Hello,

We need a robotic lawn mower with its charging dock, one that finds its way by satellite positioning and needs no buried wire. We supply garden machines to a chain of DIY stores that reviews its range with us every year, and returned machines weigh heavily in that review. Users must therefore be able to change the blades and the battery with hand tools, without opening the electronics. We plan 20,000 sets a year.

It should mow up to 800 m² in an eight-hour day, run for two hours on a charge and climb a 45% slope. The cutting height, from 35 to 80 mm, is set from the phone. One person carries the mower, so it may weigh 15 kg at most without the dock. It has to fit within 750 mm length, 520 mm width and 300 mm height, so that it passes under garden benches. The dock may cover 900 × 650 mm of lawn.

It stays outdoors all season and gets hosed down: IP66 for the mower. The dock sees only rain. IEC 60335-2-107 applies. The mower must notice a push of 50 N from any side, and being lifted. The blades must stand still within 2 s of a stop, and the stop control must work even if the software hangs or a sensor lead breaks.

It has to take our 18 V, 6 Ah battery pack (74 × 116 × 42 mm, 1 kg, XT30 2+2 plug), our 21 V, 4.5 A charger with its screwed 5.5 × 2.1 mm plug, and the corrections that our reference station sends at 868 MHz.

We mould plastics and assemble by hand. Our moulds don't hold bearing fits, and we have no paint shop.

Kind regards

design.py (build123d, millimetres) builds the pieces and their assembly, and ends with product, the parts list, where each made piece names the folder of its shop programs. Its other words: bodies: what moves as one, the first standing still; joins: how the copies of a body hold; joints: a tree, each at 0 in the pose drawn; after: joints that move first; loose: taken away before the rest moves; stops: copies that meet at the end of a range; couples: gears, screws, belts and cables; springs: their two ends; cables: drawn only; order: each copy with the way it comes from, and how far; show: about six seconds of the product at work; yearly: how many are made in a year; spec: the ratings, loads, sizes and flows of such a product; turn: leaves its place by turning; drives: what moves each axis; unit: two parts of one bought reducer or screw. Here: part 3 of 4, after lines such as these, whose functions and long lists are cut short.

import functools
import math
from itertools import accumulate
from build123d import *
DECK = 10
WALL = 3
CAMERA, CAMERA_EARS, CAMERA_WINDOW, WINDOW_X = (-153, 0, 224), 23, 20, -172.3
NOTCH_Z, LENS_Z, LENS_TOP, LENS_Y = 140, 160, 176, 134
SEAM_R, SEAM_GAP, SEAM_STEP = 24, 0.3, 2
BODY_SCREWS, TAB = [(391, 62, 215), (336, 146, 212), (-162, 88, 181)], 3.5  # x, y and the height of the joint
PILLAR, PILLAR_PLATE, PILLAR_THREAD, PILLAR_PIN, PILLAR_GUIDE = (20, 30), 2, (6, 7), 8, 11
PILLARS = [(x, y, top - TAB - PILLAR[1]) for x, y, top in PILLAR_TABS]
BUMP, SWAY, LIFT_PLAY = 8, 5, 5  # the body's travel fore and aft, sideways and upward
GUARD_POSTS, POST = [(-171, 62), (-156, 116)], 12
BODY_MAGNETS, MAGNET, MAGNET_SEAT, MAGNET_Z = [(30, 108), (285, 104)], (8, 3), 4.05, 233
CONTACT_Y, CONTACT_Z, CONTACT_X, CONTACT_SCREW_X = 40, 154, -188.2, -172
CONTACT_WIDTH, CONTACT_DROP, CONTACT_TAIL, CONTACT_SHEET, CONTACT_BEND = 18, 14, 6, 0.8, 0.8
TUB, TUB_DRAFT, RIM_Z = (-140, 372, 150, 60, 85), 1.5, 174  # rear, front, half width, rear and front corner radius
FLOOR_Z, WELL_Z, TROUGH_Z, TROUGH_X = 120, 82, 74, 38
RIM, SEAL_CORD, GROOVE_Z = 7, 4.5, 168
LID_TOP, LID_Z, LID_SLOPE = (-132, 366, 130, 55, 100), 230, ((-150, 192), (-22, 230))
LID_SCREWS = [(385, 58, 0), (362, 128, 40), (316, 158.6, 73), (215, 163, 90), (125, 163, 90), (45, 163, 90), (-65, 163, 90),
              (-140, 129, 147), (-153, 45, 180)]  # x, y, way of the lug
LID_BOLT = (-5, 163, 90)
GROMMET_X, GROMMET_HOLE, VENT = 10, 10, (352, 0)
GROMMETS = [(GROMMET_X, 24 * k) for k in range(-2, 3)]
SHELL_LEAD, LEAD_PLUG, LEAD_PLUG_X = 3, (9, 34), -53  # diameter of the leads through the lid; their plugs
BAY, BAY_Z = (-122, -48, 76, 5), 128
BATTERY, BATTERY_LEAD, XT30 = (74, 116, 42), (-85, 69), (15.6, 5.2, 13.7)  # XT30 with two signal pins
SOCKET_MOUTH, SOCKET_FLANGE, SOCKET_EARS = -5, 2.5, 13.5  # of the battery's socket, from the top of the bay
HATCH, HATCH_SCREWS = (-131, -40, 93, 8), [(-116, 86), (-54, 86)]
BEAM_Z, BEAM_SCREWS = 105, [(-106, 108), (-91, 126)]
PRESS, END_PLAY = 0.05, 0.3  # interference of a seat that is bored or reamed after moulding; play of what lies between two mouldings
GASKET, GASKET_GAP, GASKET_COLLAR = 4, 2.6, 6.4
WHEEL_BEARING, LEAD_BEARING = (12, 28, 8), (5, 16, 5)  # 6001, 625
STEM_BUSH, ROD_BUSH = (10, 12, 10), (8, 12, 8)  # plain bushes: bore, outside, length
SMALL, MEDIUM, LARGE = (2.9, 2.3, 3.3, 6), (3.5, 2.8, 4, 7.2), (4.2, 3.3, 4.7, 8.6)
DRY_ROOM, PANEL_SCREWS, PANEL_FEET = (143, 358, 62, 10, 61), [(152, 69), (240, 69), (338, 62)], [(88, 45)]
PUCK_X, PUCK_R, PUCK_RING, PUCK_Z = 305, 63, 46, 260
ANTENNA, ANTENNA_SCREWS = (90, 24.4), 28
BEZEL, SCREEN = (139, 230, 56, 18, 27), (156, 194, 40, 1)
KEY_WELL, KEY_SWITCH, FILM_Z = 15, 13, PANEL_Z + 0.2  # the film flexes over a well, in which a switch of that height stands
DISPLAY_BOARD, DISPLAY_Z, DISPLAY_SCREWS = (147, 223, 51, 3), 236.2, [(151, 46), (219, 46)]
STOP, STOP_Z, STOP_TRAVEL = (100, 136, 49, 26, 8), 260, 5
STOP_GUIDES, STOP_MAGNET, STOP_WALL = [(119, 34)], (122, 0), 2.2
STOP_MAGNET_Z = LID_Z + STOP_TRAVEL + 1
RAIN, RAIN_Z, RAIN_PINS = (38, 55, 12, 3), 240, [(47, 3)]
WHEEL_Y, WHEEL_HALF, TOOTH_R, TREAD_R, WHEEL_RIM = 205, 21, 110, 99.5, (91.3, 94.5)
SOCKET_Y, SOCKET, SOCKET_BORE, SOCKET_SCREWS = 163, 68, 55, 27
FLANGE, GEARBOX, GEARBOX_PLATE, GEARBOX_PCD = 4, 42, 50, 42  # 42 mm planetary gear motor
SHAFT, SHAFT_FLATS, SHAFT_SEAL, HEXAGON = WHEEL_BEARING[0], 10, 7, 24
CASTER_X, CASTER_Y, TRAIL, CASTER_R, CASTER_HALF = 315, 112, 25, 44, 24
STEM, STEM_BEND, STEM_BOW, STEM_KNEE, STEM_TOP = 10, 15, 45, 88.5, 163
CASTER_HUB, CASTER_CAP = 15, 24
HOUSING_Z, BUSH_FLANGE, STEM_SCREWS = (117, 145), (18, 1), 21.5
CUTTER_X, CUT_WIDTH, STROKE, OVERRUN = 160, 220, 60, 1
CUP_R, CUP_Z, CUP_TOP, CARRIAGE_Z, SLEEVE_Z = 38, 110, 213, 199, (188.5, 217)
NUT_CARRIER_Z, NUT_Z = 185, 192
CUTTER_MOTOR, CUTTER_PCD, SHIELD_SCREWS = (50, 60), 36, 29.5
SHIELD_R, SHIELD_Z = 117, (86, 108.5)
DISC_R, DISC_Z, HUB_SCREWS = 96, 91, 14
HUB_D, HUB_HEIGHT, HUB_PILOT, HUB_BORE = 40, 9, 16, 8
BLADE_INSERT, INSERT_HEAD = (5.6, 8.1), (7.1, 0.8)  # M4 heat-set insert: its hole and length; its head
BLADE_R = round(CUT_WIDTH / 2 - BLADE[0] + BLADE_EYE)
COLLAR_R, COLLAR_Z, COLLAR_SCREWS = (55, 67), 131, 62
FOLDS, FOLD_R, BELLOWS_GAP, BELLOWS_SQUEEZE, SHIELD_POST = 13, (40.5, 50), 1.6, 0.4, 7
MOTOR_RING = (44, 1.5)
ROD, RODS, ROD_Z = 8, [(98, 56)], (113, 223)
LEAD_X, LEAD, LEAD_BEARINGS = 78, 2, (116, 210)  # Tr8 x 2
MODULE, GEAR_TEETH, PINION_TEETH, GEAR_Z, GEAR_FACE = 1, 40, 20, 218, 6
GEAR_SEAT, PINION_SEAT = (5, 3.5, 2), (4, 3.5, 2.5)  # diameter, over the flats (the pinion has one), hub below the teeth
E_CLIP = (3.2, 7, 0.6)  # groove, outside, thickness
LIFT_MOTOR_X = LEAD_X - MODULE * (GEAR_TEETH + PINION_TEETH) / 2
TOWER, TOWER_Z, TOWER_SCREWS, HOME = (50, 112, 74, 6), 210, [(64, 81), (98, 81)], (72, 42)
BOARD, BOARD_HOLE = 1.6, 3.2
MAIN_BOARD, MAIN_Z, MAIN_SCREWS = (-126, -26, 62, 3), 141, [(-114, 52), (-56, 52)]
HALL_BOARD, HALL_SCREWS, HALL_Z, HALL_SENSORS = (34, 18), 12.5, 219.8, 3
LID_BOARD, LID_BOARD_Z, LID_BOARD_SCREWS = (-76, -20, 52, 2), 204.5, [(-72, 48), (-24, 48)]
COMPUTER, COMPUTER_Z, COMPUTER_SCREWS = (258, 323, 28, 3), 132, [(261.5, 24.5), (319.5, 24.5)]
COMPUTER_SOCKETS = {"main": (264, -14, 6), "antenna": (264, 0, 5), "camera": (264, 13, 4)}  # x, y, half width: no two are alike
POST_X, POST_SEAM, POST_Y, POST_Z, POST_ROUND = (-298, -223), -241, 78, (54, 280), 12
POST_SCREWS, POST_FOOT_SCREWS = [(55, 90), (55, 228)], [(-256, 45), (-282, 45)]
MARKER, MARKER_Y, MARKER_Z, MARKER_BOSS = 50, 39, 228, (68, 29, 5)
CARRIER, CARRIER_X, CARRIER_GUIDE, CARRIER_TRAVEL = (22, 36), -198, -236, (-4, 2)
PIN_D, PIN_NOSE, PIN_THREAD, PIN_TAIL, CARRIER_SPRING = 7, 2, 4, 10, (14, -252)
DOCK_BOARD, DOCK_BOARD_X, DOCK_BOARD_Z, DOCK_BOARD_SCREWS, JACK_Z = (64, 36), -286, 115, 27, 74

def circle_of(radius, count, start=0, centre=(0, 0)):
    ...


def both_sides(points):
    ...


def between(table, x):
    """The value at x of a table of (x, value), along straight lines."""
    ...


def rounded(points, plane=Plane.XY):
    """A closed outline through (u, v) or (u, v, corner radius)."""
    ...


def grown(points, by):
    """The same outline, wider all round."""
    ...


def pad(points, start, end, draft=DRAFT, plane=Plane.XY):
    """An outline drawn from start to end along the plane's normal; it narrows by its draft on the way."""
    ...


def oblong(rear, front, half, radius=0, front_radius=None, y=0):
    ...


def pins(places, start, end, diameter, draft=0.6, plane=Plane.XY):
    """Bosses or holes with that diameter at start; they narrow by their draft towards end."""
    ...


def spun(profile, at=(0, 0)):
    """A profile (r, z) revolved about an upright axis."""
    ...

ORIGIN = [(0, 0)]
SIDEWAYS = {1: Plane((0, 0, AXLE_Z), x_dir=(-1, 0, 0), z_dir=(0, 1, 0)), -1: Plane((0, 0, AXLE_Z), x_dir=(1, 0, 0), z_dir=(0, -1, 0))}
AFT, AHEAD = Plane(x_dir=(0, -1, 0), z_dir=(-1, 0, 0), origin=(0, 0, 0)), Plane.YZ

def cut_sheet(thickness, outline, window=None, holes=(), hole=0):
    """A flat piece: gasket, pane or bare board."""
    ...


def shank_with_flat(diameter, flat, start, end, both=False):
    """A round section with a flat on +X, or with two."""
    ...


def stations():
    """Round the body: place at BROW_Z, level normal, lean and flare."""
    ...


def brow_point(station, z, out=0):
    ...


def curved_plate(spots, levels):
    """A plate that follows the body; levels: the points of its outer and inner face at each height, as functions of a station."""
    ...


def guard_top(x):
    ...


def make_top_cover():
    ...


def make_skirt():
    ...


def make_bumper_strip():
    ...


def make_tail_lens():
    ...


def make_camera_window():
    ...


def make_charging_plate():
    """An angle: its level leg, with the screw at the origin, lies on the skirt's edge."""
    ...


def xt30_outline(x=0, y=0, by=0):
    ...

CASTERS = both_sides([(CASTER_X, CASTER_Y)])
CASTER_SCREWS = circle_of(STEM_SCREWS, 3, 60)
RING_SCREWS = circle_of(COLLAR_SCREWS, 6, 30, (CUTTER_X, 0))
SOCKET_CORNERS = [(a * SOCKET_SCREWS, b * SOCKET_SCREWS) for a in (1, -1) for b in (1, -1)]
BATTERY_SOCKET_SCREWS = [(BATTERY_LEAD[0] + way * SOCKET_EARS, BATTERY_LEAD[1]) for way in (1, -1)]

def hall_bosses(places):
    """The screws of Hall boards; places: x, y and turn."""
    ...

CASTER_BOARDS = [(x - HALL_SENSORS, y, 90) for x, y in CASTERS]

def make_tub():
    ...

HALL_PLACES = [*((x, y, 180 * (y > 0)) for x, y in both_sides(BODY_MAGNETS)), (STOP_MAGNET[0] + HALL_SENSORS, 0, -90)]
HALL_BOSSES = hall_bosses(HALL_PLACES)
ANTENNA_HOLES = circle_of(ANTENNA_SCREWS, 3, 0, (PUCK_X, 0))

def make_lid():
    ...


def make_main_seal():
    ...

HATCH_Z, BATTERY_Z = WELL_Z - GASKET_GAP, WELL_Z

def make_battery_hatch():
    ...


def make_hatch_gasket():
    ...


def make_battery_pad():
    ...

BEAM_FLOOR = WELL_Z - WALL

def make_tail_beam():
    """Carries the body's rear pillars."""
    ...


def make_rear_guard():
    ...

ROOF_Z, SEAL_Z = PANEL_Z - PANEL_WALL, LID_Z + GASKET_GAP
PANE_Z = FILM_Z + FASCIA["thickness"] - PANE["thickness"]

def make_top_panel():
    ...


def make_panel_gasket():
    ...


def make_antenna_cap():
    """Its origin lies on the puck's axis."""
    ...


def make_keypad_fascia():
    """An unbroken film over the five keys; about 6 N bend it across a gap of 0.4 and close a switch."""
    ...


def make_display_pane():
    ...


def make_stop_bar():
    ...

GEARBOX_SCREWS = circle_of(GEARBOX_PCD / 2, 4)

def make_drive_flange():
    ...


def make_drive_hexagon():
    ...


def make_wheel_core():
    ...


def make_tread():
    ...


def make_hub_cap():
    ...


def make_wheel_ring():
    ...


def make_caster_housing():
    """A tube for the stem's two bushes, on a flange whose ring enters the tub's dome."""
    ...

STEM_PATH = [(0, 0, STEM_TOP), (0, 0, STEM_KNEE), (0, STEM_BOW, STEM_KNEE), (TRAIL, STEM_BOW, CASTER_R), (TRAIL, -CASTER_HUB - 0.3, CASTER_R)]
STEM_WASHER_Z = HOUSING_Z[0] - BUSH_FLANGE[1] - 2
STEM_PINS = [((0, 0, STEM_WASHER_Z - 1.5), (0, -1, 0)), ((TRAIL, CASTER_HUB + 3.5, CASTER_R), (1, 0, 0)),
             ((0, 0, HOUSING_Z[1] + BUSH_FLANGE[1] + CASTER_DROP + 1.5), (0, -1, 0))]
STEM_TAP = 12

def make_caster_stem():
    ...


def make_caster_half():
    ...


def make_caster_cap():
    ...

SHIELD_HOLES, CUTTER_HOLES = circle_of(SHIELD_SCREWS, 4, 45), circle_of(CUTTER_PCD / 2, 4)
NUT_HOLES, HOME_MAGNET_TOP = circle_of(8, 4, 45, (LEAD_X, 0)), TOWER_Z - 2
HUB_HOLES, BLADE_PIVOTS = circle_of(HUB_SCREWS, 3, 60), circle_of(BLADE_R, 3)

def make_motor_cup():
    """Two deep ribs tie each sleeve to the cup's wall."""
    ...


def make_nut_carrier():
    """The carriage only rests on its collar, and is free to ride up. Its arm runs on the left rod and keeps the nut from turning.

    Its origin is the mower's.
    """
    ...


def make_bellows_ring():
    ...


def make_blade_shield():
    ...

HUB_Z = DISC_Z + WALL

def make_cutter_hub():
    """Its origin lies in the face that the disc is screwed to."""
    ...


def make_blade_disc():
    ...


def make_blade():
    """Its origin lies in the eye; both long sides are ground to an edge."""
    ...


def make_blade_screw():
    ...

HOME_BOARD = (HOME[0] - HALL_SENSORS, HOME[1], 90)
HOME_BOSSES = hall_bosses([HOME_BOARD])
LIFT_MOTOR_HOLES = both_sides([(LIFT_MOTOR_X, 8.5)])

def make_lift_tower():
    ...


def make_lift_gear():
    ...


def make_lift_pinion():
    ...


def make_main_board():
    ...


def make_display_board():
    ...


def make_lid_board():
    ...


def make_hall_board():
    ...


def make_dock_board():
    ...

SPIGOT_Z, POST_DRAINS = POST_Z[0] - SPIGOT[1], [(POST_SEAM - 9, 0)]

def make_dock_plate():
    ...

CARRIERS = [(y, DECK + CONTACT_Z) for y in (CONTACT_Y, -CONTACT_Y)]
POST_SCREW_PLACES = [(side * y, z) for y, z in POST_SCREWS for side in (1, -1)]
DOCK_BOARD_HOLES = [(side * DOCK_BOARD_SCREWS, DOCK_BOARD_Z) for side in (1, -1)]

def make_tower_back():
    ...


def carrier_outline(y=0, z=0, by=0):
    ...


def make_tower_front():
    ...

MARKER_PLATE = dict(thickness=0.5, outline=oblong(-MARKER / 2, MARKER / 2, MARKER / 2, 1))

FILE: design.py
def make_marker():
    return cut_sheet(**MARKER_PLATE)


def make_contact_carrier():
    """Its origin lies in the front face; Z points to the mower."""
    back = CARRIER_GUIDE - CARRIER_TRAVEL[1] - CARRIER_X
    with BuildPart() as carrier:
        add(pad(carrier_outline(), back, 0, 0.55))
        fillet(carrier.edges().group_by(Axis.Z)[-1], 2)
        add(pad(carrier_outline(by=2.5), back - 2.5, back))
        add(pad(carrier_outline(by=-2.2), back - 2.5, -2.5, 0.55), mode=Mode.SUBTRACT)
        Hole(PIN_THREAD / 2 + 0.15)
    return carrier.part


PIN_REACH = CONTACT_X - CARRIER_X


def make_charging_pin():
    with BuildPart() as pin:
        with BuildSketch(Plane.XZ):
            add(Face(rounded([(0, PIN_REACH), (PIN_D / 2, PIN_REACH, PIN_NOSE), (PIN_D / 2, 0), (PIN_THREAD / 2, 0), (PIN_THREAD / 2, 0.5 - PIN_TAIL),
                              (PIN_THREAD / 2 - 0.5, -PIN_TAIL), (0, -PIN_TAIL)])))
        revolve(axis=Axis.Z)
    return pin.part


# ================================================================ bought parts
def turned(profile):
    with BuildPart() as part:
        with BuildSketch(Plane.XZ):
            add(Face(rounded(profile)))
        revolve(axis=Axis.Z)
    return part.part


def tube(bore, outside, length, start=0):
    return turned([(bore / 2, start), (outside / 2, start), (outside / 2, start + length), (bore / 2, start + length)])


@functools.cache
def make_tapping_screw(d, length):
    with BuildPart() as screw:
        add(spun([(0, -length), (0.1 * d, -length), (d / 2, 0.8 * d - length), (d / 2, 0), (0.95 * d, 0), (0.95 * d, 0.48 * d), (0.62 * d, 0.83 * d),
                  (0, 0.83 * d)]))
        with BuildSketch(Plane.XY.offset(0.83 * d)):
            Rectangle(d, 0.22 * d)
            Rectangle(0.22 * d, d)
        extrude(amount=-0.45 * d, mode=Mode.SUBTRACT)
    return screw.part


@functools.cache
def make_socket_screw(d, length, head, height):
    """Cap and button heads."""
    edge = [(head / 2, height)] if height >= d else [(head / 2, 0.15 * height), (0.45 * head, 0.4 * height), (0.2 * head + 0.3, height)]
    with BuildPart() as screw:
        add(spun([(0, -length), (d / 2 - 0.4, -length), (d / 2, 0.4 - length), (d / 2, 0), (head / 2, 0), *edge, (0, height)]))
        with BuildSketch(Plane.XY.offset(height)):
            RegularPolygon(0.35 * d, 6)
        extrude(amount=-height / 2, mode=Mode.SUBTRACT)
    return screw.part


def make_nut(d, across_flats, height, collar=0):
    with BuildPart() as nut:
        with BuildSketch():
            RegularPolygon(across_flats / 2, 6, major_radius=False)
        extrude(amount=height)
        if collar:
            Cylinder(across_flats / 2 - 0.5, height + collar, align=(Align.CENTER, Align.CENTER, Align.MIN))
        Hole(d / 2)
    return nut.part


def make_bearing_rings(bore, outside, width):
    race = bore + 0.32 * (outside - bore)
    return tube(bore, race, width), tube(race + 0.6, outside, width)


def drilled(part, holes):
    with BuildPart() as unit:
        add(part)
        add(holes, mode=Mode.SUBTRACT)
    return unit.part


def make_wheel_motor():
    """Planetary gearbox, motor and Hall encoder behind the mounting face."""
    r = GEARBOX / 2
    case = turned([(SHAFT / 2 + 0.05, 2), (12.5, 2), (12.5, 0), (GEARBOX_PLATE / 2, 0), (GEARBOX_PLATE / 2, -9), (r, -9), (r, -50), (r - 2, -50),
                   (r - 2, -54), (r, -54), (r, -112, 2), (r - 3, -112), (r - 3, -126, 2), (0, -126), (0, -15), (SHAFT / 2 + 0.05, -15)])
    return drilled(case, pins(GEARBOX_SCREWS, 0, -8, 4, 0))


SHAFT_SHOULDER = WHEEL_Y - WHEEL_HALF - SOCKET_Y


def make_wheel_shaft():
    with BuildPart() as shaft:
        add([*pins(ORIGIN, -14.9, SHAFT_SHOULDER, SHAFT, 0), shank_with_flat(SHAFT, SHAFT_FLATS, SHAFT_SHOULDER, SHAFT_SHOULDER + WHEEL_HALF - 2, True),
             *pins(ORIGIN, SHAFT_SHOULDER + WHEEL_HALF - 2, SHAFT_SHOULDER + WHEEL_HALF + 15.5, 10, 0)])
    return shaft.part


def make_cutter_motor():
    """Stator, driver and two 608 bearings in one case; its face is at z = 0."""
    r, length = CUTTER_MOTOR[0] / 2, CUTTER_MOTOR[1]
    case = turned([(5.05, -2), (10, -2), (10, 0), (r, 0), (r, length, 3), (0, length), (0, length - 14), (12.3, length - 14), (12.3, 10), (5.05, 10)])
    return drilled(case, pins(CUTTER_HOLES, 0, 7, 4, 0))


def make_cutter_rotor():
    face = CUP_Z + WALL
    shoulder, end = HUB_Z + HUB_HEIGHT - face, DISC_Z - face
    with BuildPart() as rotor:
        add([spun([(0, shoulder), (5, shoulder), (5, 10.2), (12, 10.2), (12, CUTTER_MOTOR[1] - 14.2), (0, CUTTER_MOTOR[1] - 14.2)]),
             shank_with_flat(HUB_BORE - 0.02, HUB_BORE - 0.51, end + 0.2, shoulder)])
        add(pins(ORIGIN, end, end + 11, 4, 0), mode=Mode.SUBTRACT)
    return rotor.part


def make_bellows():
    """Folded up, with both flanges at their free thickness."""
    zigzag = [(FOLD_R[k % 2], CUP_Z + (COLLAR_Z - CUP_Z) * k / FOLDS) for k in range(FOLDS + 1)]
    foot, head = SHIELD_Z[1] - BELLOWS_SQUEEZE, COLLAR_Z + BELLOWS_GAP + BELLOWS_SQUEEZE
    profile = [(23, foot), (FOLD_R[0] + 4.5, foot), *((r + 4.5, z) for r, z in zigzag), (58, COLLAR_Z), (58, head), (FOLD_R[1], head),
               *zigzag[::-1], (23, CUP_Z)]
    return drilled(turned(profile), pins(SHIELD_HOLES, 100, CUP_Z + 1, SHIELD_POST, 0))


def make_lift_motor():
    case = turned([(2.05, 2.5), (3.5, 2.5), (3.5, 0), (12.5, 0), (12.5, -23), (12.2, -23), (12.2, -54), (11, -54), (11, -62), (0, -62),
                   (0, -6), (2.05, -6)])
    return drilled(case, pins([(0, 8.5), (0, -8.5)], 0, -4.5, 3, 0))


def make_lift_shaft():
    d, flat, hub = PINION_SEAT
    shoulder = GEAR_Z - hub - TOWER_Z
    with BuildPart() as shaft:
        add([*pins(ORIGIN, -5.9, shoulder, d, 0), shank_with_flat(d, flat, shoulder, GEAR_Z + GEAR_FACE - TOWER_Z)])
    return shaft.part


def make_lead_screw():
    low, high, (d, flats, hub) = LEAD_BEARINGS[0], LEAD_BEARINGS[1] - END_PLAY, GEAR_SEAT
    with BuildPart() as screw:
        add([spun([(0, low), (2.5, low), (2.5, low + 5), (3.95, low + 5), (3.95, high), (2.5, high), (2.5, GEAR_Z - hub), (0, GEAR_Z - hub)]),
             shank_with_flat(d, flats, GEAR_Z - hub, GEAR_Z + GEAR_FACE + 1.8, True)])
        add(tube(E_CLIP[0], 6, E_CLIP[2] + 0.05, GEAR_Z + GEAR_FACE), mode=Mode.SUBTRACT)
    return screw.part


def make_e_clip():
    """Its mouth looks to +X."""
    groove, outside, thickness = E_CLIP
    return drilled(tube(groove, outside, thickness), pad([(0, -0.42 * groove), (0.3 * groove, -0.42 * groove), (outside / 2, -0.5 * groove),
                                                          (outside / 2, 0.5 * groove), (0.3 * groove, 0.42 * groove), (0, 0.42 * groove)], 0,
                                                         thickness, 0))


def make_lead_nut():
    return drilled(turned([(4, -13.5), (5.1, -13.5), (5.1, -3.5), (11, -3.5), (11, 0), (5.1, 0), (5.1, 1.5), (4, 1.5)]),
                   pins(circle_of(8, 4, 45), -4, 0, 3.4, 0))


def make_pillar():
    """The rubber with its foot plate; the nut of the head plate is vulcanised in at the top."""
    (d, height), (thread, depth) = PILLAR, PILLAR_THREAD
    top, nut = height - PILLAR_PLATE, height - depth - 1
    return turned([(thread / 2, 0), (d / 2, 0), (d / 2, top), (5.05, top), (5.05, nut + 2.05), (7.05, nut + 2.05), (7.05, nut - 0.05), (0, nut - 0.05),
                   (0, depth), (thread / 2, depth)])


def make_pillar_head():
    (d, height), (thread, depth) = PILLAR, PILLAR_THREAD
    plate, nut = height - PILLAR_PLATE + 0.05, height - depth - 1
    return turned([(thread / 2, nut), (7, nut), (7, nut + 2), (5, nut + 2), (5, plate), (d / 2, plate), (d / 2, height), (thread / 2, height)])


def make_pillar_pin():
    """A shoulder screw; its shoulder bears at z = 0."""
    r, (thread, depth), under = PILLAR_PIN / 2 - 0.02, PILLAR_THREAD, -PILLAR_GUIDE - LIFT_PLAY
    return turned([(0, depth - 1), (thread / 2 - 0.5, depth - 1), (thread / 2, depth - 1.5), (thread / 2, 0), (r - 0.3, 0), (r, -0.3), (r, under),
                   (6.5, under), (6.5, under - 5.5), (2.2, under - 5.5), (2.2, under - 2.5), (0, under - 2.5)])


def make_stem_bush():
    """Its flange lies under z = 0."""
    (bore, outside, length), (flange, thick) = STEM_BUSH, BUSH_FLANGE
    return turned([(bore / 2 + 0.03, -thick), (flange / 2, -thick), (flange / 2, 0), (outside / 2, 0), (outside / 2, length - thick),
                   (bore / 2 + 0.03, length - thick)])


def make_blade_insert():
    """The blade screw's shoulder bears on its head. The knurl, 6.3 across, melts into the hole's wall and is left off"""
    (hole, length), (head, thick) = BLADE_INSERT, INSERT_HEAD
    return turned([(2, 0), (head / 2, 0), (head / 2, thick), (hole / 2, thick), (hole / 2, length), (2, length)])


def make_grommet():
    """As stretched over its lead."""
    r, bore = GROMMET_HOLE / 2, SHELL_LEAD / 2
    return turned([(bore, 1.5), (r + 1.5, 1.5), (r + 1.5, 0), (r, 0), (r, -WALL), (r + 0.8, -WALL), (r, -WALL - 1.8), (bore, -WALL - 1.8)])


def make_lead_plug():
    """Both halves, plugged together on their lead."""
    d, length = LEAD_PLUG
    return tube(SHELL_LEAD, d, length, -length / 2)


def make_battery_socket():
    """Its flange lies under z = 0, against the roof of the bay, and takes the push of the plug."""
    with BuildPart() as socket:
        add([pad(xt30_outline(), SOCKET_MOUTH, SOCKET_MOUTH + XT30[2], 0), pad(oblong(-SOCKET_EARS - 4.5, SOCKET_EARS + 4.5, 5.5, 4), -SOCKET_FLANGE, 0, 0)])
        add([pad(xt30_outline(by=-0.6), SOCKET_MOUTH, SOCKET_MOUTH + 6, 0), *pins([(SOCKET_EARS, 0), (-SOCKET_EARS, 0)], -3, 1, SMALL[2], 0)],
            mode=Mode.SUBTRACT)
    return socket.part


def make_battery_plug():
    with BuildPart() as plug:
        add([pad(xt30_outline(), -6.5, 0, 0), pad(xt30_outline(by=-0.58), 0, 5.9, 0)])
    return plug.part


def make_vent():
    return turned([(0, -3), (8, -3), (8, 0), (6, 0), (6, WALL), (6.4, WALL), (5.5, WALL + 3), (4, WALL + 3), (4, -1), (0, -1)])


def make_battery():
    with BuildPart() as pack:
        Box(*BATTERY, align=(Align.CENTER, Align.CENTER, Align.MIN))
        fillet(pack.edges().filter_by(Axis.Y), 8)
    return pack.part


def make_antenna():
    return drilled(turned([(0, 0), (ANTENNA[0] / 2, 0), (ANTENNA[0] / 2, ANTENNA[1], 10), (0, ANTENNA[1])]),
                   pins(circle_of(ANTENNA_SCREWS, 3), 0, 7, 4, 0))


def make_computer():
    with BuildPart() as module:
        add([pad(oblong(*COMPUTER), 0, BOARD, 0), pad(oblong(COMPUTER[0] + 14, COMPUTER[1] - 14, 18), BOARD, 7, 0)])
        sockets = [oblong(x - 3, x + 3, half, y=y) for x, y, half in COMPUTER_SOCKETS.values()]
        add([pad(socket, BOARD, BOARD + 6, 0) for socket in sockets])
        add([pad(grown(socket, -0.7), BOARD + 5, BOARD + 6, 0) for socket in sockets], mode=Mode.SUBTRACT)
        with BuildSketch(Plane.XY.offset(7)):
            with Locations(((COMPUTER[0] + COMPUTER[1]) / 2, 0)):
                with GridLocations(0, 4.9, 1, 8):
                    Rectangle(37, 1.4)
        extrude(amount=10)
        add(pins(both_sides(COMPUTER_SCREWS), 0, BOARD, 2.7, 0), mode=Mode.SUBTRACT)
    return module.part


def make_camera():
    """A sealed module with two ears; its origin lies between their upper faces."""
    with BuildPart() as camera:
        Box(14, 30, 22)
        add([pad(oblong(-4, 4, CAMERA_EARS + 4, 3), -2, 0, 0), *pins(ORIGIN, 0, 16, 13, 0, AFT)])
        add(pins(both_sides([(0, CAMERA_EARS)]), -3, 1, SMALL[2], 0), mode=Mode.SUBTRACT)
    return camera.part


def make_tail_light():
    middle = len(stations()) // 2
    level = lambda z: (lambda s: brow_point(s, z, -SEAM_STEP - 2.22), lambda s: brow_point(s, z, -SEAM_STEP - 3.8))
    with BuildPart() as strip:
        add(curved_plate(stations()[middle - 6:middle + 7], [level(LENS_Z + 5), level(LENS_Z + 13)]))
    return strip.part


def make_display():
    with BuildPart() as display:
        add(pad(oblong(SCREEN[0] + 1, SCREEN[1] - 1, SCREEN[2] - 1), 0, ROOF_Z - 0.4 - DISPLAY_Z - BOARD, 0))
    return display.part


def make_o_ring(bore, cord):
    with BuildPart() as ring:
        Torus((bore + cord) / 2, cord / 2)
    return ring.part


def make_pin(d, length):
    edge = min(d / 10, length / 15)
    return turned([(0, 0), (d / 2 - edge, 0), (d / 2, edge), (d / 2, length - edge), (d / 2 - edge, length), (0, length)])


def make_set_screw(d, length):
    return turned([(0, -length), (d / 2 - 0.45, -length), (d / 2, 0.45 - length), (d / 2, 0), (d / 4, 0), (d / 4, -d / 2), (0, -d / 2)])


def make_v_ring():
    """Free shape; the motor's face, at z = 0, bends its lip back."""
    return turned([(4.85, -4.5), (7.5, -4.5), (7.5, -2.2), (6.2, -2.2), (8.3, 0), (7.6, 0.5), (4.85, -1.6)])


def make_jack():
    return turned([(0, -13), (3.25, -13), (3.25, -8), (4, -8), (4, 0), (5, 0), (5, 2), (2.8, 2), (2.8, -7), (1, -7), (1, 1), (0, 1)])


# ================================================================ where the copies lie
def downward(places, z):
    return [Pos(x, y, z) for x, y, *_ in places]


def upward(places, z):
    return [Pos(x, y, z) * Rot(180, 0, 0) for x, y, *_ in places]

def within(frames, places):
    return [frame * place for frame in frames for place in places]


def along(at, way):
    return Location(Plane(at, z_dir=way))


MOWER = Pos(0, 0, DECK)
SOCKETS = [MOWER * Location(SIDEWAYS[side].offset(SOCKET_Y)) for side in (1, -1)]
WHEELS = [MOWER * Location(SIDEWAYS[side].offset(WHEEL_Y)) for side in (1, -1)]
STEMS = within([MOWER], downward(CASTERS, 0))
ROLLERS = within(STEMS, [Pos(TRAIL, 0, CASTER_R) * Rot(90, 0, 0)])
CUTTER = MOWER * Pos(CUTTER_X, 0, 0)
PIVOTS = [CUTTER * Rot(0, 0, 120 * k) * Pos(BLADE_R, 0, DISC_Z) for k in range(3)]
NOZZLES = [Location(AHEAD.offset(CARRIER_X)) * Pos(y, z) for y, z in CARRIERS]
BATTERY_AT, SOCKET_Z = ((BAY[0] + BAY[1]) / 2, 0), BAY_Z + SOCKET_MOUTH
LID_PITCH = math.degrees(math.atan2(LID_SLOPE[1][1] - LID_SLOPE[0][1], LID_SLOPE[1][0] - LID_SLOPE[0][0]))
LEAD_PLUGS = {y: Pos(LEAD_PLUG_X, y, between(LID_SLOPE, LEAD_PLUG_X)) * Rot(0, 90 - LID_PITCH, 0) * Pos(-LEAD_PLUG[0] / 2, 0, 0) for _, y in GROMMETS if y}
HOME_Z, STEM_END = TOWER_Z + WALL + 5.5, CASTER_HUB + 0.3
FEET = within([MOWER], [Pos(at) for at in both_sides(PILLARS)])


STOP_COIL = dict(wire=0.7, outer=11, active_coils=6, free_length=38, fitted_length=round(STOP_Z - STOP_WALL - LID_Z, 1))
CARRIER_COIL = dict(wire=1, outer=CARRIER_SPRING[0], active_coils=9, free_length=62, fitted_length=CARRIER_X - 2.5 - CARRIER_SPRING[1])


def coil(wire, outer, fitted_length, **_):
    return tube(outer - 2 * wire, outer, fitted_length)


def make_stop_spring():
    return coil(**STOP_COIL)


def make_carrier_spring():
    return coil(**CARRIER_COIL)


if __name__ == "__main__":
    tiny_screw, small_screw = make_tapping_screw(2.2, 6.5), make_tapping_screw(SMALL[0], 9.5)
    medium_screw, long_medium_screw = make_tapping_screw(MEDIUM[0], 13), make_tapping_screw(MEDIUM[0], 16)
    large_screw, long_large_screw = make_tapping_screw(LARGE[0], 13), make_tapping_screw(LARGE[0], 16)
    cap_m3x6, cap_m4x10, cap_m4x12 = make_socket_screw(3, 6, 5.5, 3), make_socket_screw(4, 10, 7, 4), make_socket_screw(4, 12, 7, 4)
    button_m4x8, button_m4x10, button_m6x12 = *(make_socket_screw(4, length, 7.6, 2.2) for length in (8, 10)), make_socket_screw(6, 12, 10.5, 3.3)
    button_m5x10, nut_m4, lock_nut_m4, lock_nut_m10 = make_socket_screw(5, 10, 9.5, 2.75), make_nut(4, 7, 3.2), make_nut(4, 7, 3.2, 1.8), make_nut(10, 16, 8.4, 3)
    wide_washer_m4, wide_washer_m5, wide_washer_m6, washer_m10 = tube(4.3, 12, 1), tube(5.3, 15, 1.2), tube(6.4, 18, 1.6), tube(10.5, 20, 2)
    inner_6001, outer_6001 = make_bearing_rings(*WHEEL_BEARING)
    inner_625, outer_625 = make_bearing_rings(*LEAD_BEARING)
    magnet, grommet, spring_pin, insert = make_pin(*MAGNET), make_grommet(), tube(1.8, 3, 14, -7), make_blade_insert()
    rod, rod_bush, stem_bush = make_pin(ROD, ROD_Z[1] - ROD_Z[0]), tube(ROD + 0.04, *ROD_BUSH[1:]), make_stem_bush()
    rain_pin, lip_seal, o_ring = make_pin(2.5, 8), tube(SHAFT, WHEEL_BEARING[1], SHAFT_SEAL), make_o_ring(56, 2)
    pillar, pillar_head, pillar_pin = make_pillar(), make_pillar_head(), make_pillar_pin()
    wheel_motor, wheel_shaft, drive_flange, drive_hexagon = make_wheel_motor(), make_wheel_shaft(), make_drive_flange(), make_drive_hexagon()
    wheel_core, tread, hub_cap, wheel_ring = make_wheel_core(), make_tread(), make_hub_cap(), make_wheel_ring()
    caster_housing, caster_stem, caster_half, caster_cap = make_caster_housing(), make_caster_stem(), make_caster_half(), make_caster_cap()
    blade, blade_screw, hall_board, charging_plate = make_blade(), make_blade_screw(), make_hall_board(), make_charging_plate()
    marker, carrier, charging_pin, lead_plug = make_marker(), make_contact_carrier(), make_charging_pin(), make_lead_plug()
    stop_spring, carrier_spring, contacts = make_stop_spring(), make_carrier_spring(), both_sides([(CONTACT_SCREW_X, CONTACT_Y)])

    assembly = Compound(children=[
        Pos() * make_dock_plate(),  # Dock plate-1
        Pos() * make_tower_back(),  # Tower back-1
        Pos() * make_tower_front(),  # Tower front-1
        *[at * long_large_screw for at in upward(both_sides(POST_FOOT_SCREWS), SPIGOT_Z - WALL)],  # Tower foot screw
        *[along((POST_SEAM - WALL, y, z), (-1, 0, 0)) * long_large_screw for y, z in POST_SCREW_PLACES],  # Tower screw
        *[Location(AHEAD.offset(POST_X[1] + MARKER_BOSS[2] - 0.8)) * Pos(y, MARKER_Z) * marker for y in (MARKER_Y, -MARKER_Y)],  # Marker
        *[at * carrier for at in NOZZLES],  # Contact carrier
        *[at * charging_pin for at in NOZZLES],  # Charging pin
        *[at * Pos(0, 0, -5.7) * nut_m4 for at in NOZZLES],  # Pin nut
        *[along((CARRIER_SPRING[1], y, z), (1, 0, 0)) * carrier_spring for y, z in CARRIERS],  # Carrier spring
        Location(AHEAD.offset(DOCK_BOARD_X)) * Pos(0, DOCK_BOARD_Z) * make_dock_board(),  # Dock board-1
        *[along((DOCK_BOARD_X + BOARD, y, z), (1, 0, 0)) * small_screw for y, z in DOCK_BOARD_HOLES],  # Dock board screw
        along((POST_X[0], 0, JACK_Z), (-1, 0, 0)) * make_jack(),  # Supply jack-1
        along((POST_X[0] + WALL, 0, JACK_Z), (1, 0, 0)) * make_nut(8, 13, 4),  # Jack nut-1

        MOWER * make_tub(),  # Tub-1
        MOWER * Pos(*VENT, FLOOR_Z) * make_vent(),  # Vent-1
        MOWER * Pos(*BATTERY_LEAD, BAY_Z) * make_battery_socket(),  # Battery socket-1
        *[MOWER * at * small_screw for at in upward(BATTERY_SOCKET_SCREWS, BAY_Z - SOCKET_FLANGE)],  # Socket screw
        MOWER * Pos(*BATTERY_LEAD, SOCKET_Z) * make_battery_plug(),  # Battery plug-1
        MOWER * Pos(*BATTERY_AT, BATTERY_Z) * make_battery(),  # Battery-1
        MOWER * Pos(*BATTERY_AT, BATTERY_Z + BATTERY[2]) * make_battery_pad(),  # Battery pad-1
        MOWER * Pos(0, 0, HATCH_Z - (GASKET - GASKET_GAP) / 2) * make_hatch_gasket(),  # Hatch gasket-1
        MOWER * make_battery_hatch(),  # Battery hatch-1
        *[MOWER * at * long_large_screw for at in upward(both_sides(HATCH_SCREWS), HATCH_Z - WALL)],  # Hatch screw
        MOWER * make_tail_beam(),  # Tail beam-1
        *[MOWER * at * long_large_screw for at in upward(both_sides(BEAM_SCREWS), BEAM_FLOOR)],  # Beam screw
        MOWER * Pos(0, 0, MAIN_Z) * make_main_board(),  # Main board-1
        *[MOWER * at * small_screw for at in downward(both_sides(MAIN_SCREWS), MAIN_Z + BOARD)],  # Main board screw
        MOWER * Pos(0, 0, COMPUTER_Z) * make_computer(),  # Vision computer-1
        *[MOWER * at * tiny_screw for at in downward(both_sides(COMPUTER_SCREWS), COMPUTER_Z + BOARD)],  # Computer screw

        *[at * wheel_motor for at in SOCKETS],  # Wheel motor
        *[at * wheel_shaft for at in SOCKETS],  # Wheel shaft
        *[at * drive_flange for at in SOCKETS],  # Drive flange
        *[at * cap_m4x10 for at in within(SOCKETS, downward(GEARBOX_SCREWS, FLANGE))],  # Gearbox screw
        *[at * long_large_screw for at in within(SOCKETS, downward(SOCKET_CORNERS, FLANGE))],  # Flange screw
        *[at * Pos(0, 0, 0.75) * o_ring for at in SOCKETS],  # Flange O-ring
        *[at * Pos(0, 0, FLANGE) * outer_6001 for at in SOCKETS],  # Wheel bearing outer ring
        *[at * Pos(0, 0, FLANGE) * inner_6001 for at in SOCKETS],  # Wheel bearing inner ring
        *[at * Pos(0, 0, FLANGE + WHEEL_BEARING[2]) * lip_seal for at in SOCKETS],  # Shaft seal
        *[at * drive_hexagon for at in WHEELS],  # Drive hexagon
        *[at * wheel_core for at in WHEELS],  # Wheel core
        *[at * tread for at in WHEELS],  # Tread
        *[at * Pos(0, 0, WALL / 2) * washer_m10 for at in WHEELS],  # Wheel washer
        *[at * Pos(0, 0, WALL / 2 + 2) * lock_nut_m10 for at in WHEELS],  # Wheel nut
        *[at * hub_cap for at in WHEELS],  # Hub cap
        *[at * wheel_ring for at in WHEELS],  # Wheel ring

        *[at * caster_housing for at in STEMS],  # Caster housing
        *[at * medium_screw for at in within(STEMS, upward(CASTER_SCREWS, FLOOR_Z - WALL))],  # Caster screw
        *[at * end * stem_bush for at in STEMS for end in (Pos(0, 0, HOUSING_Z[0]), *upward(ORIGIN, HOUSING_Z[1]))],  # Stem bush
        *[at * caster_stem for at in STEMS],  # Caster stem
        *[at * along(*hole) * spring_pin for at in STEMS for hole in STEM_PINS],  # Stem pin
        *[at * Pos(0, 0, STEM_WASHER_Z) * washer_m10 for at in STEMS],  # Stem washer
        *[at * Pos(0, 0, STEM_TOP - MAGNET[1]) * magnet for at in STEMS],  # Stem magnet
        *[MOWER * Pos(x, y, RIM_Z) * Rot(0, 0, turn) * hall_board for x, y, turn in CASTER_BOARDS],  # Caster board
        *[MOWER * at * small_screw for at in downward(hall_bosses(CASTER_BOARDS), RIM_Z + BOARD)],  # Caster board screw
        *[at * Pos(0, 0, -CASTER_HUB - 2) * washer_m10 for at in ROLLERS],  # Thrust washer
        *[at * turn * caster_half for at in ROLLERS for turn in (Rot(0, 0, 0), Rot(180, 0, 30))],  # Caster half
        *[at * Pos(0, 0, STEM_END) * wide_washer_m5 for at in ROLLERS],  # Axle washer
        *[at * Pos(0, 0, STEM_END + 1.2) * button_m5x10 for at in ROLLERS],  # Axle screw
        *[at * caster_cap for at in ROLLERS],  # Caster cap

        *[MOWER * at * rod for at in downward(both_sides(RODS), ROD_Z[0])],  # Guide rod
        *[MOWER * Pos(LEAD_X, 0, z) * outer_625 for z in LEAD_BEARINGS],  # Lead bearing outer ring
        *[MOWER * Pos(LEAD_X, 0, z) * inner_625 for z in LEAD_BEARINGS],  # Lead bearing inner ring
        MOWER * Pos(LEAD_X, 0, 0) * make_lead_screw(),  # Lead screw-1
        MOWER * upward([(LEAD_X, 0)], NUT_Z)[0] * make_lead_nut(),  # Lead nut-1
        MOWER * make_nut_carrier(),  # Nut carrier-1
        *[MOWER * at * small_screw for at in downward(NUT_HOLES, NUT_Z + 3.5)],  # Lead nut screw
        MOWER * make_lift_tower(),  # Lift tower-1
        *[MOWER * at * large_screw for at in downward(both_sides(TOWER_SCREWS), FLOOR_Z + 2 * WALL)],  # Lift tower screw
        MOWER * Pos(LIFT_MOTOR_X, 0, TOWER_Z) * make_lift_motor(),  # Lift motor-1
        MOWER * Pos(LIFT_MOTOR_X, 0, 0) * Rot(0, 0, 180 / PINION_TEETH) * Pos(0, 0, TOWER_Z) * make_lift_shaft(),  # Lift shaft-1
        MOWER * Pos(LIFT_MOTOR_X, 0, 0) * Rot(0, 0, 180 / PINION_TEETH) * Pos(0, 0, GEAR_Z) * make_lift_pinion(),  # Lift pinion-1
        MOWER * Pos(LEAD_X, 0, GEAR_Z) * make_lift_gear(),  # Lift gear-1
        MOWER * Pos(LEAD_X, 0, GEAR_Z + GEAR_FACE) * make_e_clip(),  # Gear clip-1
        *[MOWER * at * cap_m3x6 for at in downward(LIFT_MOTOR_HOLES, TOWER_Z + WALL)],  # Lift motor screw
        MOWER * Pos(*HOME_BOARD[:2], HOME_Z) * Rot(0, 0, HOME_BOARD[2]) * hall_board,  # Home board-1
        *[MOWER * at * small_screw for at in downward(HOME_BOSSES, HOME_Z + BOARD)],  # Home board screw
        CUTTER * make_motor_cup(),  # Motor cup-1
        *[MOWER * at * rod_bush for z in (SLEEVE_Z[0], SLEEVE_Z[1] - ROD_BUSH[2]) for at in downward(both_sides(RODS), z)],  # Linear bush
        MOWER * Pos(*HOME, HOME_MAGNET_TOP - MAGNET[1]) * magnet,  # Home magnet-1
        CUTTER * Pos(0, 0, CUP_Z + WALL - 0.57) * make_o_ring(*MOTOR_RING),  # Motor O-ring-1
        CUTTER * Pos(0, 0, CUP_Z + WALL) * make_cutter_motor(),  # Cutter motor-1
        CUTTER * Pos(0, 0, CUP_Z + WALL) * make_cutter_rotor(),  # Cutter rotor-1
        *[CUTTER * at * button_m4x8 for at in upward(CUTTER_HOLES, CUP_Z)],  # Cutter motor screw
        CUTTER * Pos(0, 0, CUP_Z + 1) * make_v_ring(),  # V-ring-1
        CUTTER * make_bellows(),  # Bellows-1
        CUTTER * make_bellows_ring(),  # Bellows ring-1
        *[MOWER * at * small_screw for at in downward(RING_SCREWS, COLLAR_Z + 4)],  # Bellows screw
        CUTTER * make_blade_shield(),  # Blade shield-1
        *[CUTTER * at * medium_screw for at in upward(SHIELD_HOLES, SHIELD_Z[1] - 2.5)],  # Shield screw
        CUTTER * Pos(0, 0, HUB_Z) * make_cutter_hub(),  # Cutter hub-1
        CUTTER * along((HUB_D / 2 - 0.5, 0, HUB_Z + HUB_HEIGHT / 2), (1, 0, 0)) * make_set_screw(4, 16),  # Hub set screw-1
        CUTTER * Pos(0, 0, DISC_Z - 1) * wide_washer_m4,  # Hub washer-1
        CUTTER * upward(ORIGIN, DISC_Z - 1)[0] * button_m4x10,  # Hub screw-1
        CUTTER * make_blade_disc(),  # Blade disc-1
        *[CUTTER * at * button_m4x10 for at in upward(HUB_HOLES, DISC_Z)],  # Disc screw
        *[at * insert for at in PIVOTS],  # Blade insert
        *[at * Pos(0, 0, -1) * blade for at in PIVOTS],  # Blade
        *[at * blade_screw for at in PIVOTS],  # Blade screw

        MOWER * Pos(0, 0, GROOVE_Z + SEAL_CORD / 2) * make_main_seal(),  # Main seal-1
        MOWER * make_lid(),  # Lid-1
        *[MOWER * at * long_large_screw for at in downward(both_sides(LID_SCREWS), RIM_Z + WALL)],  # Lid screw
        *[MOWER * at * cap_m4x12 for at in downward(both_sides([LID_BOLT]), RIM_Z + WALL)],  # Lid bolt
        *[MOWER * at * lock_nut_m4 for at in upward(both_sides([LID_BOLT]), RIM_Z - WALL)],  # Lid nut
        *[MOWER * at * grommet for at in downward(GROMMETS, LID_Z)],  # Lid grommet
        *[MOWER * at * lead_plug for at in LEAD_PLUGS.values()],  # Lead plug
        *[MOWER * Pos(x, y, HALL_Z - BOARD) * Rot(0, 0, turn) * hall_board for x, y, turn in HALL_PLACES],  # Hall board
        *[MOWER * at * small_screw for at in upward(HALL_BOSSES, HALL_Z - BOARD)],  # Hall board screw
        MOWER * upward(ORIGIN, LID_BOARD_Z)[0] * make_lid_board(),  # Lid board-1
        *[MOWER * at * small_screw for at in upward(both_sides(LID_BOARD_SCREWS), LID_BOARD_Z - BOARD)],  # Lid board screw
        MOWER * Pos(PUCK_X, 0, LID_Z) * make_antenna(),  # RTK antenna-1
        *[MOWER * at * button_m4x8 for at in upward(ANTENNA_HOLES, LID_Z - WALL)],  # Antenna screw
        MOWER * Pos(0, 0, LID_Z - (GASKET - GASKET_GAP) / 2) * make_panel_gasket(),  # Panel gasket-1
        MOWER * make_top_panel(),  # Top panel-1
        *[MOWER * at * long_medium_screw for at in upward(both_sides(PANEL_SCREWS), LID_Z - WALL)],  # Panel screw
        MOWER * Pos(PUCK_X, 0, 0) * make_antenna_cap(),  # Antenna cap-1
        MOWER * Pos(0, 0, FILM_Z) * make_keypad_fascia(),  # Keypad fascia-1
        MOWER * Pos(0, 0, PANE_Z) * make_display_pane(),  # Display pane-1
        MOWER * Pos(0, 0, DISPLAY_Z) * make_display_board(),  # Display board-1
        MOWER * Pos(0, 0, DISPLAY_Z + BOARD) * make_display(),  # Display-1
        *[MOWER * at * small_screw for at in upward(both_sides(DISPLAY_SCREWS), DISPLAY_Z)],  # Display screw
        *[MOWER * at * rain_pin for at in downward(both_sides(RAIN_PINS), RAIN_Z - 6)],  # Rain pin
        MOWER * make_stop_bar(),  # Stop bar-1
        MOWER * Pos(*STOP_MAGNET, STOP_MAGNET_Z) * magnet,  # Stop magnet-1
        *[MOWER * at * stop_spring for at in downward(both_sides(STOP_GUIDES), LID_Z)],  # Stop spring

        MOWER * make_top_cover(),  # Top cover-1
        MOWER * make_skirt(),  # Skirt-1
        *[MOWER * upward([(x, y)], z - WALL)[0] * medium_screw for x, y, z in both_sides(BODY_SCREWS)],  # Cover screw
        MOWER * make_bumper_strip(),  # Bumper strip-1
        MOWER * make_tail_lens(),  # Tail lens-1
        MOWER * make_tail_light(),  # Tail light-1
        *[MOWER * at * charging_plate for at in downward(contacts, LENS_Z - SEAM_GAP)],  # Charging plate
        *[MOWER * at * small_screw for at in downward(contacts, LENS_Z - SEAM_GAP + CONTACT_SHEET)],  # Plate screw
        MOWER * Pos(CAMERA) * make_camera(),  # Camera-1
        *[MOWER * at * small_screw for at in upward(both_sides([(CAMERA[0], CAMERA_EARS)]), CAMERA[2] - 2)],  # Camera screw
        MOWER * along((WINDOW_X, 0, CAMERA[2]), (-1, 0, 0)) * make_camera_window(),  # Camera window-1
        *[MOWER * at * magnet for at in downward(both_sides(BODY_MAGNETS), MAGNET_Z)],  # Body magnet
        MOWER * make_rear_guard(),  # Rear guard-1
        *[MOWER * upward([(x, y)], guard_top(x - LARGE[0]) - WALL)[0] * long_large_screw for x, y in both_sides(GUARD_POSTS)],  # Guard screw
        *[at * pillar for at in FEET],  # Pillar
        *[at * pillar_head for at in FEET],  # Pillar head
        *[at * Pos(0, 0, PILLAR[1] + TAB) * wide_washer_m6 for at in FEET],  # Pillar washer
        *[at * Pos(0, 0, PILLAR[1] + TAB + 1.6) * button_m6x12 for at in FEET],  # Pillar screw
        *[at * pillar_pin for at in FEET],  # Pillar pin
    ])


# ================================================================ the product
def made(name, material, finish, folder=None, **words):
    return {name: {"folder": folder or name.lower().replace(" ", "_"), "material": material, "finish": finish, **words}}


def bought(names, what, **words):
    return {name: {"bought": what, **words} for name in names.split(", ")}


def tapped(places, d, pitch, depth):
    return [{"male": False, "d": d, "pitch": pitch, "from": [x, y, 0], "to": [x, y, depth]} for x, y in places]


def thread(male, d, pitch, start, end):
    return {"male": male, "d": d, "pitch": pitch, "from": list(start), "to": list(end)}


def copies(names, count=1, lot=1):
    """The lot-th set of count copies of each piece."""
    return [f"{name}-{(lot - 1) * count + k + 1}" for name in names.split(", ") for k in range(count)]


def joined(how, name, others, count=1):
    """Each copy with the copy of the same number, or all with one."""
    return [[f"{name}-{k}", others if others[-1].isdigit() else f"{others}-{k}", how] for k in range(1, count + 1)]


def put(names, way=None, travel=30, count=1, lot=1):
    step = {"put": [names] if names[0] == "@" else copies(names, count, lot)}
    return {**step, "from": list(way), "travel": travel} if way else step


def aside(name, way, travel, *steps):
    """A group that is built aside and then put in as one."""
    return [{"group": name, "steps": list(steps)}, put("@" + name, way, travel)]


def copies_in(steps):
    return [name for step in steps for name in (copies_in(step["steps"]) if "steps" in step else step["put"]) if name[0] != "@"]


def on_mower(x, y, z):
    return [x, y, z + DECK]


def cable(d, colour, *runs):
    """Each run is a body and the points that it holds."""
    points = [(body, Vector(p) + Vector(0, 0, DECK * (body != "dock" and "carrier" not in body))) for body, *run in runs for p in run]
    legs = [Vector(), *((q - p) / (q - p).length ** 2 for (_, p), (_, q) in zip(points, points[1:])), Vector()]
    ways = [a + b for a, b in zip(legs, legs[1:])]
    return {"d": d, "finish": f"{colour} rubber", "through": [[body, [round(v, 1) for v in p], [round(v, 2) for v in way.normalized()]]
                                                              for (body, p), way in zip(points, ways)]}


ABOVE, BELOW, FRONT, BEHIND = (0, 0, 1), (0, 0, -1), (1, 0, 0), (-1, 0, 0)
SIDES = [(1, "left", 1), (2, "right", -1)]
STAINLESS = dict(material="stainless steel 304", finish="stainless steel")
ORANGE, GRAPHITE, BLACK = "#f0782a plastic", "#303032 plastic", "#1c1c1e plastic"

PIECES = {
    **made("Top cover", "ASA", ORANGE), **made("Skirt", "ASA", GRAPHITE), **made("Bumper strip", "TPE", "#242426 plastic"),
    **made("Tail lens", "PC", "#b9bcc0 plastic"), **made("Camera window", "PC", "clear"), **made("Charging plate", "brass C260", "nickel"),
    **made("Tub", "PP-GF30", BLACK), **made("Lid", "PP-GF30", BLACK), **made("Battery hatch", "PP-GF30", BLACK),
    **made("Hatch gasket", "foam", "black foam"), **made("Battery pad", "foam", "dark grey foam"),
    **made("Tail beam", "PP-GF30", GRAPHITE), **made("Rear guard", "PP", GRAPHITE),
    **made("Top panel", "ASA", GRAPHITE), **made("Panel gasket", "foam", "black foam"), **made("Antenna cap", "ASA", GRAPHITE),
    **made("Keypad fascia", "PC", GRAPHITE), **made("Display pane", "PC", "clear"),
    **made("Stop bar", "ASA", "#e01b24 plastic"),
    **made("Drive flange", "PA6-GF30", BLACK), **made("Drive hexagon", "sintered stainless steel", "stainless steel"),
    **made("Wheel core", "PP-GF30", BLACK),
    **made("Tread", "TPE", "#222224 plastic"), **made("Hub cap", "ASA", "#3a3a3c plastic"), **made("Wheel ring", "ASA", ORANGE),
    **made("Caster housing", "PA6-GF30", BLACK), **made("Caster half", "PP", GRAPHITE), **made("Caster cap", "PP", GRAPHITE),
    **made("Caster stem", "stainless steel 304", "stainless steel",
           threads=[thread(False, 5, 0.8, STEM_PATH[-1], (TRAIL, STEM_TAP - STEM_END, CASTER_R))]),
    **made("Motor cup", "PA6-GF30", BLACK), **made("Nut carrier", "PA6-GF30", BLACK),
    **made("Bellows ring", "PP-GF30", BLACK), **made("Blade shield", "PP-GF30", BLACK),
    **made("Cutter hub", "aluminium 6061-T6", "aluminium"), **made("Blade disc", "PA6-GF30", BLACK),
    **made("Blade", "stainless steel 420", "stainless steel"),
    **made("Blade screw", "stainless steel 304", "stainless steel", threads=[thread(True, 4, 0.7, (0, 0, 0.7), (0, 0, 7))]),
    **made("Lift tower", "PA6-GF30", BLACK), **made("Lift gear", "acetal (POM)", "white plastic"), **made("Lift pinion", "PA6", "white plastic"),
    **made("Main board", "FR4", "green"), **made("Display board", "FR4", "green"), **made("Dock board", "FR4", "green"),
    **made("Hall board", "FR4", "green"), **made("Home board", "FR4", "green", "hall_board"),
    **made("Caster board", "FR4", "green", "hall_board"), **made("Lid board", "FR4", "green"),
    **made("Stop spring", "stainless steel 304", "stainless steel"), **made("Carrier spring", "stainless steel 304", "stainless steel"),
    **made("Dock plate", "PP", GRAPHITE), **made("Tower back", "ASA", GRAPHITE), **made("Tower front", "ASA", GRAPHITE),
    **made("Marker", "PC", "#e6e6e6 plastic"),
    **made("Contact carrier", "ASA", BLACK),
    **made("Charging pin", "brass C260", "nickel", threads=[thread(True, PIN_THREAD, 0.7, (0, 0, -0.7), (0, 0, -PIN_TAIL))]),

    **bought("Wheel motor", "planetary gear motor 18 V 30 W 120:1 with Hall encoder", grams=780, finish="steel",
             threads=tapped(GEARBOX_SCREWS, 4, 0.7, -8)),
    **bought("Wheel shaft", "planetary gear motor 18 V 30 W 120:1 with Hall encoder", grams=70, finish="steel",
             threads=[thread(True, 10, 1.5, (0, 0, SHAFT_SHOULDER + WHEEL_HALF - 2), (0, 0, SHAFT_SHOULDER + WHEEL_HALF + 15.5))]),
    **bought("Cutter motor", "brushless motor 18 V 80 W 3000 rpm with driver, brake input and tacho", grams=430, finish="blackened steel",
             threads=tapped(CUTTER_HOLES, 4, 0.7, 7)),
    **bought("Cutter rotor", "brushless motor 18 V 80 W 3000 rpm with driver, brake input and tacho", grams=140, finish="steel",
             threads=[thread(False, 4, 0.7, (0, 0, DISC_Z - CUP_Z - WALL + 0.2), (0, 0, DISC_Z - CUP_Z - WALL + 11))]),
    **bought("Lift motor", "spur gear motor 18 V 4 W 34:1 180 rpm with encoder", grams=95, finish="steel",
             threads=tapped([(0, 8.5), (0, -8.5)], 3, 0.5, -4.5)),
    **bought("Lift shaft", "spur gear motor 18 V 4 W 34:1 180 rpm with encoder", grams=2, finish="steel"),
    **bought("Lead screw", "lead screw Tr8x2 with flange nut", grams=36, material="stainless steel 304", finish="stainless steel"),
    **bought("Lead nut", "lead screw Tr8x2 with flange nut", grams=12, material="brass C360", finish="brass"),
    **bought("Guide rod", "linear shaft 8 h6 x 110, hardened", grams=43, material="hardened shaft steel", finish="steel"),
    **bought("Linear bush", "oil-filled bush ISO 2795 8x12x8", grams=3.5, material="sintered bronze", finish="bronze"),
    **bought("Stem bush", "flanged polymer plain bush 10x12x10", grams=0.7, material="acetal (POM)", finish="dark grey plastic"),
    **bought("Pillar", "rubber-metal buffer 20 x 30, M6 both ends, 45 Shore A", grams=14, material="rubber NR", finish="black rubber",
             threads=[thread(False, 6, 1, (0, 0, 0), (0, 0, PILLAR_THREAD[1]))]),
    **bought("Pillar head", "rubber-metal buffer 20 x 30, M6 both ends, 45 Shore A", grams=7, **STAINLESS,
             threads=[thread(False, 6, 1, (0, 0, PILLAR[1]), (0, 0, PILLAR[1] - PILLAR_THREAD[1] - 1))]),
    **bought("Pillar pin", "socket shoulder screw 8 x 16, M6 x 6", grams=13, **STAINLESS,
             threads=[thread(True, 6, 1, (0, 0, 0), (0, 0, PILLAR_THREAD[1] - 1))]),
    **bought("Battery", "lithium-ion pack 18 V 6 Ah 5S2P with protection board, fuse and thermistor", grams=1000, finish="blue plastic"),
    # The reference station that radios the corrections is a unit of its own on a mast elsewhere in the garden; like the charger it is left out
    **bought("RTK antenna", "GNSS RTK smart antenna with 868 MHz correction radio 5 V 1.5 W, 90 x 24.4", grams=190, finish="white plastic",
             threads=tapped(circle_of(ANTENNA_SCREWS, 3), 4, 0.7, 7)),
    **bought("Vision computer", "vision computer module 5 V 4 W with Wi-Fi, Bluetooth and heat sink", grams=60, finish="aluminium"),
    **bought("Camera", "camera module 5 V 0.8 W, sealed IP67", grams=18, finish="black plastic"),
    **bought("Display", "LCD module 3.3 V 128 x 64", grams=25, finish="#8d9194 plastic"),
    **bought("Tail light", "LED strip 5 V 0.3 W, self-adhesive, sealed", grams=2, finish="white plastic"),
    **bought("Bellows", "round bellows 81 x 109, stroke 65", material="rubber EPDM", finish="black rubber", grams=50),
    **bought("Main seal", "closed-cell silicone sponge cord ring 4.5 mm", material="foam", finish="grey foam", grams=12),
    **bought("Shaft seal", "radial shaft seal DIN 3760 12x28x7 with dust lip", material="rubber NBR", finish="black rubber", grams=4),
    **bought("V-ring", "V-ring seal VA-10", material="rubber NBR", finish="black rubber", grams=0.5),
    **bought("Lid grommet", "sealing grommet for a 10 mm hole and a 3 mm cable", material="rubber EPDM", finish="black rubber", grams=0.6),
    **bought("Lead plug", "in-line plug pair IP67 5 A, part of its lead", finish="black plastic", grams=4),
    **bought("Battery socket", "XT30 2+2 panel socket, potted, with flange gasket", material="PA6", finish="black plastic", grams=4),
    **bought("Battery plug", "XT30 2+2 female", finish="yellow plastic", grams=2),
    **bought("Vent", "snap-in membrane vent 12 mm", material="PA6", finish="black plastic", grams=1.5),
    **bought("Flange O-ring", "ORING 56x2"), **bought("Motor O-ring", "ORING 44x1.5"),
    **bought("Supply jack", "JACK 5.5x2.1"), **bought("Jack nut", "ISO4035 M8x1"),  # the watertight kind of this size, with a screwed plug
    **bought("Wheel bearing outer ring, Wheel bearing inner ring", "BEARING 6001"),
    **bought("Lead bearing outer ring, Lead bearing inner ring", "sealed ball bearing 625-2RS", material="bearing steel 100Cr6", finish="steel"),
    **bought("Body magnet, Stop magnet, Home magnet, Stem magnet", "MAGNET 8x3"), **bought("Rain pin", "ISO2338 2.5x8", **STAINLESS),
    **bought("Blade insert", "headed heat-set insert M4 x 8.1, knurl 6.3 for a hole of 5.6", material="brass C360", finish="brass", grams=1.1,
             threads=tapped(ORIGIN, 4, 0.7, BLADE_INSERT[1])),
    **bought("Stem pin", "spring pin ISO 8752 3x14", material="stainless spring steel 301", finish="stainless steel", grams=0.5),
    **bought("Hub washer", "wide washer ISO 7093 M4", grams=0.8, **STAINLESS),
    **bought("Axle washer", "wide washer ISO 7093 M5", grams=1.5, **STAINLESS),
    **bought("Pillar washer", "wide washer ISO 7093 M6", grams=2.8, **STAINLESS),
    **bought("Wheel washer, Thrust washer, Stem washer", "ISO7089 M10", **STAINLESS), **bought("Wheel nut", "ISO7040 M10", **STAINLESS),
    **bought("Lid nut", "ISO10511 M4", **STAINLESS),
    **bought("Pin nut", "ISO4032 M4", **STAINLESS), **bought("Gear clip", "DIN6799 3.2"),
    # The machine screws that have no lock nut, the blade screws too, come with a thread-locking patch.
    **bought("Gearbox screw", "sealing screw M4x10, socket head with an O-ring under it", grams=1.7,
             threads=[thread(True, 4, 0.7, (0, 0, 0), (0, 0, -10))], **STAINLESS),
    **bought("Hub set screw", "ISO4026 M4x16", **STAINLESS), **bought("Lift motor screw", "ISO4762 M3x6"),
    **bought("Lid bolt", "ISO4762 M4x12", **STAINLESS),
    **bought("Cutter motor screw, Antenna screw", "ISO7380 M4x8", **STAINLESS), **bought("Hub screw, Disc screw", "ISO7380 M4x10", **STAINLESS),
    **bought("Pillar screw", "ISO7380 M6x12", **STAINLESS), **bought("Axle screw", "ISO7380 M5x10", **STAINLESS),
    **bought("Computer screw", "TAPPING 2.2x6.5"), **bought("Panel screw", "TAPPING 3.5x16"), **bought("Lift tower screw", "TAPPING 4.2x13"),
    **bought("Main board screw, Lead nut screw, Home board screw, Bellows screw, Hall board screw, Display screw", "TAPPING 2.9x9.5"),
    **bought("Caster board screw, Lid board screw, Socket screw", "TAPPING 2.9x9.5"),
    **bought("Dock board screw, Plate screw, Camera screw", "TAPPING 2.9x9.5", **STAINLESS),
    **bought("Caster screw, Shield screw, Cover screw", "TAPPING 3.5x13", **STAINLESS),
    **bought("Tower screw, Tower foot screw, Hatch screw, Beam screw, Guard screw, Flange screw, Lid screw", "TAPPING 4.2x16", **STAINLESS),
}

def drive_steps(k, name, side):
    out = (0, side, 0)
    return [*aside(f"{name} cartridge", out, 150,
                   put("Wheel motor, Wheel shaft", lot=k), put("Drive flange", out, 70, lot=k), put("Gearbox screw", out, 20, 4, k),
                   put("Wheel bearing outer ring, Wheel bearing inner ring", out, 60, lot=k), put("Shaft seal", out, 55, lot=k),
                   put("Flange O-ring", (0, -side, 0), 140, lot=k)),
            put("Flange screw", out, 30, 4, k)]


def wheel_steps(k, name, side):
    out = (0, side, 0)
    return [put("Drive hexagon", out, 50, lot=k), *aside(f"{name} tyre", out, 70, put("Wheel core", lot=k), {**put("Tread", lot=k), "in_place": "poured"}),
            put("Wheel washer", out, 30, lot=k), put("Wheel nut", out, 30, lot=k),
            *aside(f"{name} trim", out, 40, put("Hub cap", lot=k), put("Wheel ring", out, 15, lot=k))]


def caster_steps(k, name, _):
    free_end, pin = (0, -1, 0), lambda n: put("Stem pin", STEM_PINS[n][1], 20, lot=3 * k - 2 + n)
    return [*aside(f"{name} caster", BELOW, 60,
                   put("Caster housing", lot=k), put("Stem bush", BELOW, 20, lot=2 * k - 1), put("Stem bush", ABOVE, 20, lot=2 * k),
                   *aside(f"{name} stem", BELOW, 60, put("Caster stem", lot=k), pin(0), pin(1), put("Stem magnet", ABOVE, 10, lot=k),
                          put("Stem washer", ABOVE, 55, lot=k)), pin(2)),
            put("Caster screw", BELOW, 15, 3, k), put("Thrust washer", free_end, 40, lot=k),
            *aside(f"{name} roller", free_end, 55, put("Caster half", lot=2 * k - 1), put("Caster half", (0, 1, 0), 15, lot=2 * k)),
            put("Axle washer", free_end, 15, lot=k), put("Axle screw", free_end, 25, lot=k), put("Caster cap", free_end, 15, lot=k)]


LEAD_RINGS = "Lead bearing outer ring, Lead bearing inner ring"
